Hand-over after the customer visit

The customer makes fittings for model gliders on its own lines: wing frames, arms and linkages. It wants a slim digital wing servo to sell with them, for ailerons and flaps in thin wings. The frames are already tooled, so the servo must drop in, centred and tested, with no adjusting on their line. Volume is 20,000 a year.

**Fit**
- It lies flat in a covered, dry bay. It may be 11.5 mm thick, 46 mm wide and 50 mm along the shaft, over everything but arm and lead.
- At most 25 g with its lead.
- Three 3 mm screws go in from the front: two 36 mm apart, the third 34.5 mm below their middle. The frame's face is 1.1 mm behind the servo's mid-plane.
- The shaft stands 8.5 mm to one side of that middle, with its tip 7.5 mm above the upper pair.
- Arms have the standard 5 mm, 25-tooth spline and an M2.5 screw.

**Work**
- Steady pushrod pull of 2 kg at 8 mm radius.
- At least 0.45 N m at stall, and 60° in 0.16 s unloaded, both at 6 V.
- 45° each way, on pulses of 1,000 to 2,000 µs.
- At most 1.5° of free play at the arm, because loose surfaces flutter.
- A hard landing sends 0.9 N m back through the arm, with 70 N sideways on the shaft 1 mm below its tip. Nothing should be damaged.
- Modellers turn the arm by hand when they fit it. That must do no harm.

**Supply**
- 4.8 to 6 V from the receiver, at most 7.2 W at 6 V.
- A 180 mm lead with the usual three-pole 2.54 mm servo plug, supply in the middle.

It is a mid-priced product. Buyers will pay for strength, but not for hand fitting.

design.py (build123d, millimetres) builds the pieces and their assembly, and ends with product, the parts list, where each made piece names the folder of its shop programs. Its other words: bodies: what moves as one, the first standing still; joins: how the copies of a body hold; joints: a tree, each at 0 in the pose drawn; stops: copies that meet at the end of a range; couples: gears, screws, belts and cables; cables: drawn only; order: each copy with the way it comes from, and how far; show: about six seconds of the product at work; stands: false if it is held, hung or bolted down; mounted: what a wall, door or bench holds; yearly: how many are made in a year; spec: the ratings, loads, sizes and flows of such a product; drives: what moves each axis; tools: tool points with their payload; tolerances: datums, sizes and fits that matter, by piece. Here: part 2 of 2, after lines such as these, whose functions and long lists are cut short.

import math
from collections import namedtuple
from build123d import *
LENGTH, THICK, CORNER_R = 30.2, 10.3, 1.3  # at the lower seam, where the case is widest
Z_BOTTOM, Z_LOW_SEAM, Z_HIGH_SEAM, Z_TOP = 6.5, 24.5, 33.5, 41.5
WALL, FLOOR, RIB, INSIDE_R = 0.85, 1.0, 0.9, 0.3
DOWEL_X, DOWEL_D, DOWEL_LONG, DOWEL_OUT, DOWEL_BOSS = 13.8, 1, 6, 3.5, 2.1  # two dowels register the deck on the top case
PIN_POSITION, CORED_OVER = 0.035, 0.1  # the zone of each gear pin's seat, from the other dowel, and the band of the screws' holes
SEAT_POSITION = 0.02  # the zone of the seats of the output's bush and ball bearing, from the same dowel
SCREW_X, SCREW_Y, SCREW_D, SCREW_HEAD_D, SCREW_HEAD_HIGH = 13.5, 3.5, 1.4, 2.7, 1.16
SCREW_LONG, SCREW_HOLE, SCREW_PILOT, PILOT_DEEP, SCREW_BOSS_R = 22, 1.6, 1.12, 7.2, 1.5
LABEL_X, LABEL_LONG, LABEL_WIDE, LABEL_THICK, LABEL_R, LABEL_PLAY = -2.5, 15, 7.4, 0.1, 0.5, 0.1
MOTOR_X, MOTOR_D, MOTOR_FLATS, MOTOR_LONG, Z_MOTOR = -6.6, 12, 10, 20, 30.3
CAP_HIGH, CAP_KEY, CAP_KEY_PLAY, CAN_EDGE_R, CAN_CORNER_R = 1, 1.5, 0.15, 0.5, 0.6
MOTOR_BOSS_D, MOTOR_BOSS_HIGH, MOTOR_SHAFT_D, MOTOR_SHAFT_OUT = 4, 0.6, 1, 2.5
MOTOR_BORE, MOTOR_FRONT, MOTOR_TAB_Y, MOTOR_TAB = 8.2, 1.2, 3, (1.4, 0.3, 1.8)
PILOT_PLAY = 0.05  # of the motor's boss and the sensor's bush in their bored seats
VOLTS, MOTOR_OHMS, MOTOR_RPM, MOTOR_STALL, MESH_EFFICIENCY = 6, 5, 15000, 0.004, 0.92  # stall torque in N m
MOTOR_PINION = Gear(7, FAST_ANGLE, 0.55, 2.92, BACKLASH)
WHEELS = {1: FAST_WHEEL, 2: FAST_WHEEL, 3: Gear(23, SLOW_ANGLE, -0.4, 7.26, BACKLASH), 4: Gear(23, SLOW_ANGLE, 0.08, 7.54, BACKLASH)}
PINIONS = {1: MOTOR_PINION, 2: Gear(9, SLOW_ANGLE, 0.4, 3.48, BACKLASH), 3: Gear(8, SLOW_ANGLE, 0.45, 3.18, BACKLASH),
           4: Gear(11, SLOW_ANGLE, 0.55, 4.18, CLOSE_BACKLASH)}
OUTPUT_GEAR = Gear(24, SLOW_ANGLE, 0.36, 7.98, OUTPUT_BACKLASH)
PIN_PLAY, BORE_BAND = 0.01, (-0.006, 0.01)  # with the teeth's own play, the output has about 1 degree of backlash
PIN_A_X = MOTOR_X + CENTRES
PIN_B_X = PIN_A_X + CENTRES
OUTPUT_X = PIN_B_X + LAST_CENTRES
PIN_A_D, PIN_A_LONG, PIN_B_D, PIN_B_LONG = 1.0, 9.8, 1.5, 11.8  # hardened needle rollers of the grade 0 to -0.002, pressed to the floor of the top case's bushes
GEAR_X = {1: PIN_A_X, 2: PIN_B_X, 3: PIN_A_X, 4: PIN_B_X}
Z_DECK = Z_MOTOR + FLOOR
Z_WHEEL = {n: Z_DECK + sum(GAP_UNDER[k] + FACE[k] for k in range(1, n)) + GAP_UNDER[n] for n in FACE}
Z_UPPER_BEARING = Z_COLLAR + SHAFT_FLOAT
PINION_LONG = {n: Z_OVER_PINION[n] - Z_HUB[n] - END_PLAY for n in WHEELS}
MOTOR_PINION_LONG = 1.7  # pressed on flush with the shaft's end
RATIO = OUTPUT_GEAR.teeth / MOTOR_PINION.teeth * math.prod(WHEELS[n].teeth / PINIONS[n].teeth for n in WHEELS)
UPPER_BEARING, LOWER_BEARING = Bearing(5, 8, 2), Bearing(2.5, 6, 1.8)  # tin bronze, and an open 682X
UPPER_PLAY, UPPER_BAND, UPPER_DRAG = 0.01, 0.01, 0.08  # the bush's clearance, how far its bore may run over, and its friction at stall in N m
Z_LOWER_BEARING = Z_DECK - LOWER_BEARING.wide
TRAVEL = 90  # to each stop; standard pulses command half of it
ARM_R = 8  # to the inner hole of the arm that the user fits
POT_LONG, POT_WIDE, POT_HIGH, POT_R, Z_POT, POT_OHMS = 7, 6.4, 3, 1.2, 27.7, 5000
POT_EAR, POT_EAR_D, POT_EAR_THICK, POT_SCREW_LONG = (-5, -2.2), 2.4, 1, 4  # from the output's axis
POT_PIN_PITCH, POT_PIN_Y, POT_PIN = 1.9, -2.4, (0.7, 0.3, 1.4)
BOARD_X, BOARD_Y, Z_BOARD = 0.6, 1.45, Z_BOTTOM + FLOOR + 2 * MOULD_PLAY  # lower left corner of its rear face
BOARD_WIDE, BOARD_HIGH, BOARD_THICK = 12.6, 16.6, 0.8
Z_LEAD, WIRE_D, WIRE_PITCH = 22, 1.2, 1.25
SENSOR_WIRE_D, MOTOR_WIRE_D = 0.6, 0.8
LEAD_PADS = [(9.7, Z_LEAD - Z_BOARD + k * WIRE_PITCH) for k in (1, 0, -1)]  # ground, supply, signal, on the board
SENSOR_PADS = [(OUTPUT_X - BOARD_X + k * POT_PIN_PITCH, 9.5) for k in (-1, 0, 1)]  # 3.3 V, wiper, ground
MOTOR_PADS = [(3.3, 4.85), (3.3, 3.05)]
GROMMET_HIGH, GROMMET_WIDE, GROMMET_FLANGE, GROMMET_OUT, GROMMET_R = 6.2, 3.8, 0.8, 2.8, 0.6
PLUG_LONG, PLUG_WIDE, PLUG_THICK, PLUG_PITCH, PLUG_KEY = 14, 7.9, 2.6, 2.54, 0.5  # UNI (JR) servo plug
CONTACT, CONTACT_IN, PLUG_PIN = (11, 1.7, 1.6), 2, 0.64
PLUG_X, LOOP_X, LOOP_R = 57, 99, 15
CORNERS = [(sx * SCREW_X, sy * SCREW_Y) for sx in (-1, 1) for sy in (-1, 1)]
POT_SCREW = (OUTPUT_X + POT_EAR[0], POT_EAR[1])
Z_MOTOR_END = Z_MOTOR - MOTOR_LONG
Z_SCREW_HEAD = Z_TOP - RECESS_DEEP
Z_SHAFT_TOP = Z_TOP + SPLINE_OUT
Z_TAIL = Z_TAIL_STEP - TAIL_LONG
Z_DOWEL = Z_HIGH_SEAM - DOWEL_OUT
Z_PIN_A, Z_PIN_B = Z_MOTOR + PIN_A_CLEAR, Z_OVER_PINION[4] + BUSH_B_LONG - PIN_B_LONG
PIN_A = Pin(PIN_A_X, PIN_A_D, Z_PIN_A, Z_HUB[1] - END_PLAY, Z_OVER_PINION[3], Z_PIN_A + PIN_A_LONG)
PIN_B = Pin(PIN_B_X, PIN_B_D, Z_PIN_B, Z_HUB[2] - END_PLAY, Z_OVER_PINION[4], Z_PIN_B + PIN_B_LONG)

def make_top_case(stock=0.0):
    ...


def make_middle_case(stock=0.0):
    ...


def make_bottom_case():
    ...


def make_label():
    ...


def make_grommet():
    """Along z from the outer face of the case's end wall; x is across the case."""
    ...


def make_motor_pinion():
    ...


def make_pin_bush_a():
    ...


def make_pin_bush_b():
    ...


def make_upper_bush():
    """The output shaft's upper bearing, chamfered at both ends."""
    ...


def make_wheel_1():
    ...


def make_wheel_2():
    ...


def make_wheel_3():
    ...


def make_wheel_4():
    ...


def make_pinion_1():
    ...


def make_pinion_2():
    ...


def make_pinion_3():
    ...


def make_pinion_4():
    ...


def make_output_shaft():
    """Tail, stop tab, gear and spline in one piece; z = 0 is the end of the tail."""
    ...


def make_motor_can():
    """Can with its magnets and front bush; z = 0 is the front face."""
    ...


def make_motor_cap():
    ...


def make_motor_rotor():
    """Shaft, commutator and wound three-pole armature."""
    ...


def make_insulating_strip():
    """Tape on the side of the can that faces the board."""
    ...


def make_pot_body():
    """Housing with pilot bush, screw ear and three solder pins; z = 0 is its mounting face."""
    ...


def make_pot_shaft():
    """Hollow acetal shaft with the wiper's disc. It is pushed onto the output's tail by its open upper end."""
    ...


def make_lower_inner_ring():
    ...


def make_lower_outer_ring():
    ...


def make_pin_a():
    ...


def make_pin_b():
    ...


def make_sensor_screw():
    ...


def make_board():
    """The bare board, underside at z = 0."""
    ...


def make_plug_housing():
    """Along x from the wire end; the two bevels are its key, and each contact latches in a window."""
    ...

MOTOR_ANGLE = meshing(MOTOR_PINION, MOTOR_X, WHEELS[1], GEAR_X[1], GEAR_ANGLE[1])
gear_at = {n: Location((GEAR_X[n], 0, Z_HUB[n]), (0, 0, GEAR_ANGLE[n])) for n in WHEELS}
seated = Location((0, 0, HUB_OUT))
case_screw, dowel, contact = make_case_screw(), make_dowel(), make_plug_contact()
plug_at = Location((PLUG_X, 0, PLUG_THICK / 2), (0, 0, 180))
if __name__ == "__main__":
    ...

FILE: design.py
    assembly = Compound(children=[
        Location((0, 0, 0)) * make_bottom_case(),  # Bottom case-1
        Location((0, 0, 0)) * make_middle_case(),  # Middle case-1
        Location((0, 0, 0)) * make_top_case(),  # Top case-1
        *[Location((x, y, Z_SCREW_HEAD)) * case_screw for x, y in CORNERS],  # Case screw
        Location((LABEL_X, 0, Z_TOP - LABEL_THICK / 2)) * make_label(),  # Label-1
        Location((MOTOR_X, 0, Z_MOTOR)) * make_motor_can(),  # Motor can-1
        Location((MOTOR_X, 0, Z_MOTOR)) * make_motor_cap(),  # Motor cap-1
        Location((MOTOR_X, 0, Z_MOTOR)) * make_motor_rotor(),  # Motor rotor-1
        Location((MOTOR_X, 0, Z_MOTOR_END + CAP_HIGH + CAP_KEY)) * make_insulating_strip(),  # Insulating strip-1
        Location((MOTOR_X, 0, Z_MOTOR + MOTOR_SHAFT_OUT - MOTOR_PINION_LONG), (0, 0, MOTOR_ANGLE)) * make_motor_pinion(),  # Motor pinion-1
        *[Location((side * DOWEL_X, 0, Z_DOWEL)) * dowel for side in (-1, 1)],  # Dowel
        Location((PIN_A_X, 0, PIN_A.bush)) * make_pin_bush_a(),  # Pin bush A-1
        Location((PIN_B_X, 0, PIN_B.bush)) * make_pin_bush_b(),  # Pin bush B-1
        Location((PIN_A_X, 0, Z_PIN_A)) * make_pin_a(),  # Gear pin A-1
        Location((PIN_B_X, 0, Z_PIN_B)) * make_pin_b(),  # Gear pin B-1
        gear_at[1] * seated * make_wheel_1(),  # Wheel 1-1
        gear_at[1] * make_pinion_1(),  # Pinion 1-1
        gear_at[2] * seated * make_wheel_2(),  # Wheel 2-1
        gear_at[2] * make_pinion_2(),  # Pinion 2-1
        gear_at[3] * seated * make_wheel_3(),  # Wheel 3-1
        gear_at[3] * make_pinion_3(),  # Pinion 3-1
        gear_at[4] * seated * make_wheel_4(),  # Wheel 4-1
        gear_at[4] * make_pinion_4(),  # Pinion 4-1
        Location((OUTPUT_X, 0, Z_TAIL)) * make_output_shaft(),  # Output shaft-1
        Location((OUTPUT_X, 0, Z_UPPER_BEARING)) * make_upper_bush(),  # Upper bush-1
        Location((OUTPUT_X, 0, Z_LOWER_BEARING)) * make_lower_inner_ring(),  # Lower inner ring-1
        Location((OUTPUT_X, 0, Z_LOWER_BEARING)) * make_lower_outer_ring(),  # Lower outer ring-1
        Location((OUTPUT_X, 0, Z_POT)) * make_pot_body(),  # Potentiometer-1
        Location((OUTPUT_X, 0, Z_POT)) * make_pot_shaft(),  # Potentiometer shaft-1
        Location((*POT_SCREW, Z_POT - POT_EAR_THICK), (180, 0, 0)) * make_sensor_screw(),  # Sensor screw-1
        Location((BOARD_X, BOARD_Y, Z_BOARD), (90, 0, 0)) * make_board(),  # Control board-1
        Location(Plane((LENGTH / 2, 0, Z_LEAD), x_dir=(0, 1, 0), z_dir=(1, 0, 0))) * make_grommet(),  # Grommet-1
        plug_at * make_plug_housing(),  # Plug housing-1
        *[plug_at * Location((CONTACT_IN, k * PLUG_PITCH, 0)) * contact for k in (-1, 0, 1)],  # Plug contact
    ])

# ================================================================ wiring
def pad(spot, wire_d):
    """The middle of a wire that lies on a pad of the board's front face."""
    return [BOARD_X + spot[0], BOARD_Y - BOARD_THICK - wire_d / 2, Z_BOARD + spot[1]]


def wire(d, colour, way):
    return {"d": d, "finish": colour + " plastic", "through": [["case", list(place), list(heading)] for place, heading in way]}


def lead_wire(k, colour):
    """Wire k (1 on top, -1 below) of the 180 mm ribbon, from its pad to its contact."""
    low = PLUG_THICK / 2
    high = low + 2 * LOOP_R
    # the middle wire: x, z, heading in x and z, and how far the ribbon has twisted from upright
    middle = [(SCREW_X, Z_LEAD, 1, 0, 0), (LENGTH / 2 + GROMMET_OUT, Z_LEAD, 1, 0, 0), (26, 22.8, 1, 0.17, 0), (37, 25.6, 1, 0.3, 0), (55, 30, 1, 0.15, 25),
              (70, high, 1, 0, 60), (LOOP_X, high, 1, 0, 90), (LOOP_X + LOOP_R, low + LOOP_R, 0, -1, 90), (LOOP_X, low, -1, 0, 90), (PLUG_X + 9, low, -1, 0, 90)]
    way, side = [(pad(LEAD_PADS[1 - k], WIRE_D), (1, 0, 0))], Vector(0, -1, 0)
    for x, z, dx, dz, twist in middle:
        along = Vector(dx, 0, dz).normalized()
        over = side.cross(along) * math.cos(math.radians(twist)) + side * math.sin(math.radians(twist))
        way.append((Vector(x, 0, z) + over * k * WIRE_PITCH, along))
    return wire(WIRE_D, colour, way + [((PLUG_X - x, -k * PLUG_PITCH, low), (-1, 0, 0)) for x in (0, CONTACT_IN)])


def sensor_wire(k, colour):
    """From pin k of the potentiometer down to its pad."""
    pin = (OUTPUT_X + k * POT_PIN_PITCH, POT_PIN_Y, Z_POT - POT_HIGH - POT_PIN[2])
    return wire(SENSOR_WIRE_D, colour, [(pin, (0, 0, -1)), (pad(SENSOR_PADS[k + 1], SENSOR_WIRE_D), (0, 0.2, -1))])


def motor_wire(side, colour):
    """From the rear (1) or front (-1) tab, under the motor and along the board's front."""
    z = Z_MOTOR_END - MOTOR_TAB[2] + MOTOR_WIRE_D / 2
    tab, gate = (MOTOR_X + MOTOR_TAB[0] / 2, side * MOTOR_TAB_Y, z), MOTOR_X + MOTOR_D / 2
    if side > 0:
        return wire(MOTOR_WIRE_D, colour, [(tab, (1, -1.2, 0)), ((gate, -0.9, z - 0.5), (1, -0.1, 0.05)), (pad(MOTOR_PADS[1], MOTOR_WIRE_D), (1, 0.4, 0.9))])
    return wire(MOTOR_WIRE_D, colour, [(tab, (1, 0.35, 0)), ((gate, -1.25, z + 0.7), (1, 0.1, 0.4)), (pad(MOTOR_PADS[0], MOTOR_WIRE_D), (1, 0.6, 0.8))])


STALL_TORQUE = round(MOTOR_STALL * RATIO * MESH_EFFICIENCY ** 5, 2)
MOTOR = f"DC motor N30 12 x 10 x 20, 6 V {MOTOR_OHMS} ohm, {MOTOR_RPM} rpm"
POT = "servo potentiometer 5 kohm linear, 220 deg, hollow shaft for a 2 mm D"
PLUG = "UNI (JR) servo plug, 3 poles, 2.54 mm, 3 A"
LOWER = "ball bearing 682X 2.5 x 6 x 1.8"
CASE = {"material": "PA6-GF30", "finish": "black plastic"}
BRASS = {"material": "brass C360", "finish": "brass"}
HARD_STEEL = "case-hardening steel 16MnCr5"
ABOVE, BELOW = [0, 0, 1], [0, 0, -1]
SEAM_FACE, Z_MID_DECK = [0, (THICK - WALL) / 2, Z_HIGH_SEAM], Z_DECK - FLOOR / 2

product = {
    "name": "Slim digital wing servo",
    "yearly": 20000,
    "pieces": {
        "Top case": {"folder": "top_case", **CASE},
        "Middle case": {"folder": "middle_case", **CASE},
        "Bottom case": {"folder": "bottom_case", **CASE},
        "Label": {"folder": "label", "material": "PET", "finish": "#b9c4c8 plastic"},
        "Grommet": {"folder": "grommet", "material": "rubber EPDM", "finish": "black rubber"},
        "Motor pinion": {"folder": "motor_pinion", **BRASS},
        "Wheel 1": {"folder": "wheel_1", **BRASS},
        **{f"Wheel {n}": {"folder": f"wheel_{n}", "material": HARD_STEEL, "finish": "steel"} for n in (2, 3, 4)},
        **{f"Pinion {n}": {"folder": f"pinion_{n}", "material": HARD_STEEL, "finish": "steel"} for n in PINIONS},
        "Output shaft": {"folder": "output_shaft", "material": HARD_STEEL, "finish": "nickel"},
        "Pin bush A": {"folder": "pin_bush_a", **BRASS},
        "Pin bush B": {"folder": "pin_bush_b", **BRASS},
        "Upper bush": {"folder": "upper_bush", "material": "tin bronze CuSn8", "finish": "brass"},
        "Control board": {"folder": "control_board", "material": "FR4", "finish": "green plastic"},
        "Case screw": {"bought": f"TAPPING {SCREW_D}x{SCREW_LONG}", "finish": "nickel"},
        "Sensor screw": {"bought": f"TAPPING {SCREW_D}x{POT_SCREW_LONG}", "finish": "nickel"},
        "Dowel": {"bought": f"ISO2338 {DOWEL_D}x{DOWEL_LONG}", "finish": "steel"},
        "Gear pin A": {"bought": f"needle roller {PIN_A_D:g} x {PIN_A_LONG}, hardened 60 HRC, ground", "material": "bearing steel 100Cr6", "finish": "steel", "grams": 0.06},
        "Gear pin B": {"bought": f"needle roller {PIN_B_D:g} x {PIN_B_LONG}, hardened 60 HRC, ground", "material": "bearing steel 100Cr6", "finish": "steel", "grams": 0.16},
        "Motor can": {"bought": MOTOR, "material": "steel", "finish": "zinc steel", "grams": 5},
        "Motor cap": {"bought": MOTOR, "material": "PA6", "finish": "black plastic", "grams": 0.5},
        "Motor rotor": {"bought": MOTOR, "material": "steel", "finish": "copper", "grams": 3},
        "Insulating strip": {"bought": "polyester insulating tape 0.08", "material": "PET", "finish": "yellow plastic", "grams": 0.01},
        "Potentiometer": {"bought": POT, "material": "PBT-GF30", "finish": "dark grey plastic", "grams": 0.5},
        "Potentiometer shaft": {"bought": POT, "material": "acetal (POM)", "finish": "white plastic", "grams": 0.05},
        "Lower inner ring": {"bought": LOWER, "material": "bearing steel 100Cr6", "finish": "steel", "grams": 0.05},
        "Lower outer ring": {"bought": LOWER, "material": "bearing steel 100Cr6", "finish": "steel", "grams": 0.15},
        "Plug housing": {"bought": PLUG, "material": "PA6", "finish": "black plastic", "grams": 0.25},
        "Plug contact": {"bought": PLUG, "material": "brass", "finish": "gold", "grams": 0.06},
    },
    # The dowel beside the output places the deck on the top case; the other, in its slot, only keeps it from turning.
    # Both are shut in between the floors of their holes. Each case is finished in one set-up, and gauged from the upper seam and that first dowel's hole.
    "tolerances": {
        "Top case": {"datums": [SEAM_FACE, [DOWEL_X, 0, Z_HIGH_SEAM + FLOOR], [-DOWEL_X, 0, Z_HIGH_SEAM + FLOOR]],
                     "features": [*({"at": [pin.x, 0, pin.roof - FLOOR], "position": PIN_POSITION} for pin in (PIN_A, PIN_B)),
                                  {"at": [OUTPUT_X, 0, Z_UPPER_BEARING + UPPER_BEARING.wide / 2], "position": SEAT_POSITION}]},
        "Middle case": {"datums": [SEAM_FACE, [DOWEL_X, 0, Z_DECK], [MOTOR_X, (MOTOR_BOSS_D + PILOT_PLAY) / 2, Z_MID_DECK]],
                        "features": [*({"at": [pin.x, 0, Z_MID_DECK], "position": PIN_POSITION} for pin in (PIN_A, PIN_B)),
                                     {"at": [OUTPUT_X, 0, Z_LOWER_BEARING + LOWER_BEARING.wide / 2], "position": SEAT_POSITION},
                                     *({"at": [x, y, Z_MID_DECK], "size": [0, CORED_OVER]} for x, y in CORNERS)]},
        **{f"Pinion {n}": {"features": [{"at": [0, 0, PINION_LONG[n] / 2], "size": list(BORE_BAND)}]} for n in PINIONS},
        "Upper bush": {"features": [{"at": [0, 0, UPPER_BEARING.wide / 2], "size": [0, UPPER_BAND]}]},
    },
    "bodies": {
        "case": ["Bottom case-1", "Middle case-1", "Top case-1"],
        "output": ["Output shaft-1", "Lower inner ring-1", "Potentiometer shaft-1"],
        **{f"gear {n}": [f"Wheel {n}-1", f"Pinion {n}-1"] for n in WHEELS},
        "rotor": ["Motor rotor-1", "Motor pinion-1"],
    },
    # The wheels are also keyed by their pinions' teeth, and the upper bush and the lower outer ring are each shut in between a shoulder and the shaft's.
    "joins": [
        ["Motor pinion-1", "Motor rotor-1", "press"],
        *[[f"Wheel {n}-1", f"Pinion {n}-1", "press"] for n in WHEELS],
        ["Lower outer ring-1", "Middle case-1", "press"],
        ["Upper bush-1", "Top case-1", "press"],
        *[[f"Pin bush {pin}-1", "Top case-1", "press"] for pin in "AB"],
        *[[f"Gear pin {pin}-1", f"Pin bush {pin}-1", "press"] for pin in "AB"],
        ["Potentiometer shaft-1", "Output shaft-1", "press"],
        ["Motor can-1", "Middle case-1", "glue"],
        ["Control board-1", "Middle case-1", "glue"],
        ["Insulating strip-1", "Motor can-1", "glue"],
        ["Label-1", "Top case-1", "glue"],
    ],
    "joints": [
        {"name": "output", "type": "hinge", "on": "case", "moves": "output", "at": [OUTPUT_X, 0, Z_TOP], "axis": ABOVE, "range": [-TRAVEL, TRAVEL]},
        *[{"name": f"gear {n}", "type": "hinge", "on": "case", "moves": f"gear {n}", "at": [GEAR_X[n], 0, Z_WHEEL[n]], "axis": ABOVE} for n in WHEELS],
        {"name": "rotor", "type": "hinge", "on": "case", "moves": "rotor", "at": [MOTOR_X, 0, Z_MOTOR], "axis": ABOVE},
    ],
    "stops": [{"joint": "output", "at": end, "between": ["Output shaft-1", "Middle case-1"]} for end in (-TRAVEL, TRAVEL)],
    "couples": [
        {"follows": "gear 4", "drive": "output", "ratio": -OUTPUT_GEAR.teeth / PINIONS[4].teeth, "between": ["Pinion 4-1", "Output shaft-1"]},
        *[{"follows": f"gear {n}", "drive": f"gear {n + 1}", "ratio": -WHEELS[n + 1].teeth / PINIONS[n].teeth, "between": [f"Pinion {n}-1", f"Wheel {n + 1}-1"]} for n in (3, 2, 1)],
        {"follows": "rotor", "drive": "gear 1", "ratio": -WHEELS[1].teeth / MOTOR_PINION.teeth, "between": ["Motor pinion-1", "Wheel 1-1"]},
    ],
    "drives": [{"joint": "output", "by": ["Motor can-1", "Motor rotor-1"], "rated": round(STALL_TORQUE / 3, 2), "peak": round(STALL_TORQUE - UPPER_DRAG, 2), "speed": round(MOTOR_RPM * 6 / RATIO), "brake": False}],
    "tools": [{"on": "Output shaft-1", "at": [OUTPUT_X, -ARM_R, Z_SHAFT_TOP], "payload_kg": 2}],
    # Rails: VBAT, 4.8 to 6 V from the receiver by the plug and the red and black wires (26 AWG) to J1; under 10 mA idle, 1.2 A stalled.
    #        3.3 V from the regulator U2, 10 mA, for the controller U1 and the potentiometer.
    # Command: pulses of 1000 to 2000 us, by the white wire to J1.3, through R5 to U1.
    # Motor: H-bridge Q1, Q2 (high, switched by Q3, Q4) and Q5, Q6 (low), 5 A; two 28 AWG wires from J2 to its tabs.
    #        Its two lines select coast (both low), forward, reverse and brake (both high); Q3 and Q4 interlock them, so no state shorts the supply.
    #        U1 brakes in each off-time, at the target and before it reverses, and coasts for 5 us at each change.
    # Sensor: three 32 AWG wires from J3 (3.3 V, wiper, ground); U1 reads the wiper.
    # There is no holding brake, fan or stop button: without supply, or with U1 in reset, the bridge is off.
    # U1's program (position loop, centre trim, stall cut-out) is loaded at TP1, and is left out here
    "cables": [
        lead_wire(1, "black"), lead_wire(0, "red"), lead_wire(-1, "white"),
        sensor_wire(-1, "red"), sensor_wire(0, "yellow"), sensor_wire(1, "black"),
        motor_wire(1, "red"), motor_wire(-1, "black"),
    ],
    # The servo is built upside down, on the top case in a nest; gears and pins are greased as they are stacked.
    # The deck finds the dowels before it meets a pin. The sensor is turned in sight until its flat meets the tail's.
    # The motor goes in with its rotor turning, and is glued on its round sides only.
    # The lead, with plug and grommet, is soldered to the board beforehand. The five inner wires are soldered once the board
    # stands in the deck, with all pads and tabs in the open; the bottom case then slides over a finished, tested unit.
    # The steps below name only the pieces
    "order": [
        {"group": "motor", "steps": [
            {"put": ["Motor can-1", "Motor cap-1", "Motor rotor-1"]},
            {"put": ["Motor pinion-1"], "from": ABOVE, "travel": 5},
            {"put": ["Insulating strip-1"], "from": [1, 0, 0], "travel": 5}]},
        {"group": "deck", "steps": [{"put": ["Middle case-1"]}, {"put": ["Lower outer ring-1", "Lower inner ring-1"], "from": ABOVE, "travel": 8}]},
        *[{"group": f"compound {n}", "steps": [{"put": [f"Pinion {n}-1"]}, {"put": [f"Wheel {n}-1"], "from": BELOW, "travel": 4}]} for n in WHEELS],
        {"put": ["Top case-1"]},
        {"put": ["Upper bush-1"], "from": BELOW, "travel": 10},
        {"put": ["Pin bush A-1", "Pin bush B-1"], "from": BELOW, "travel": 10},
        {"put": ["Gear pin A-1", "Gear pin B-1", "Dowel-1", "Dowel-2"], "from": BELOW, "travel": 10},
        {"put": ["Output shaft-1"], "from": BELOW, "travel": 18},
        *[{"put": [f"@compound {n}"], "from": BELOW, "travel": 14} for n in (4, 3, 2, 1)],
        {"put": ["@deck"], "from": BELOW, "travel": 10},
        {"put": ["Potentiometer-1", "Potentiometer shaft-1"], "from": BELOW, "travel": 12},
        {"put": ["Sensor screw-1"], "from": BELOW, "travel": 12},
        {"put": ["@motor"], "from": BELOW, "travel": 15},
        {"put": ["Control board-1"], "from": BELOW, "travel": 8},
        {"put": ["Grommet-1"], "from": BELOW, "travel": 8},
        {"put": ["Bottom case-1"], "from": BELOW, "travel": 20},
        {"put": [f"Case screw-{k}" for k in (1, 2, 3, 4)], "from": ABOVE, "travel": 28},
        {"put": ["Label-1"], "from": ABOVE, "travel": 6},
        {"put": ["Plug housing-1", "Plug contact-1", "Plug contact-2", "Plug contact-3"], "from": ABOVE, "travel": 10},
    ],
    "show": [
        {"move": {"output": 45}, "seconds": 1},
        {"move": {"output": -45}, "seconds": 1.5},
        {"move": {"output": 60}, "seconds": 1.3},
        {"move": {"output": -60}, "seconds": 1.3},
        {"move": {"output": 0}, "seconds": 0.9},
    ],
    "stands": False,
    "mounted": ["Top case-1", "Bottom case-1"],
    "spec": {
        "grams": 22,
        "volts": VOLTS,
        "watts": VOLTS ** 2 / MOTOR_OHMS,
        "mates": [["Output shaft-1", "M2.5"]],
        "loads": [{"joint": "output", "newton_metres": 0.9},
                  {"on": "Output shaft-1", "newtons": 70, "way": [1, 0, 0], "at": [OUTPUT_X, 0, Z_SHAFT_TOP - 1]}],  # pushrod in the arm's inner hole, stalled
    },
}
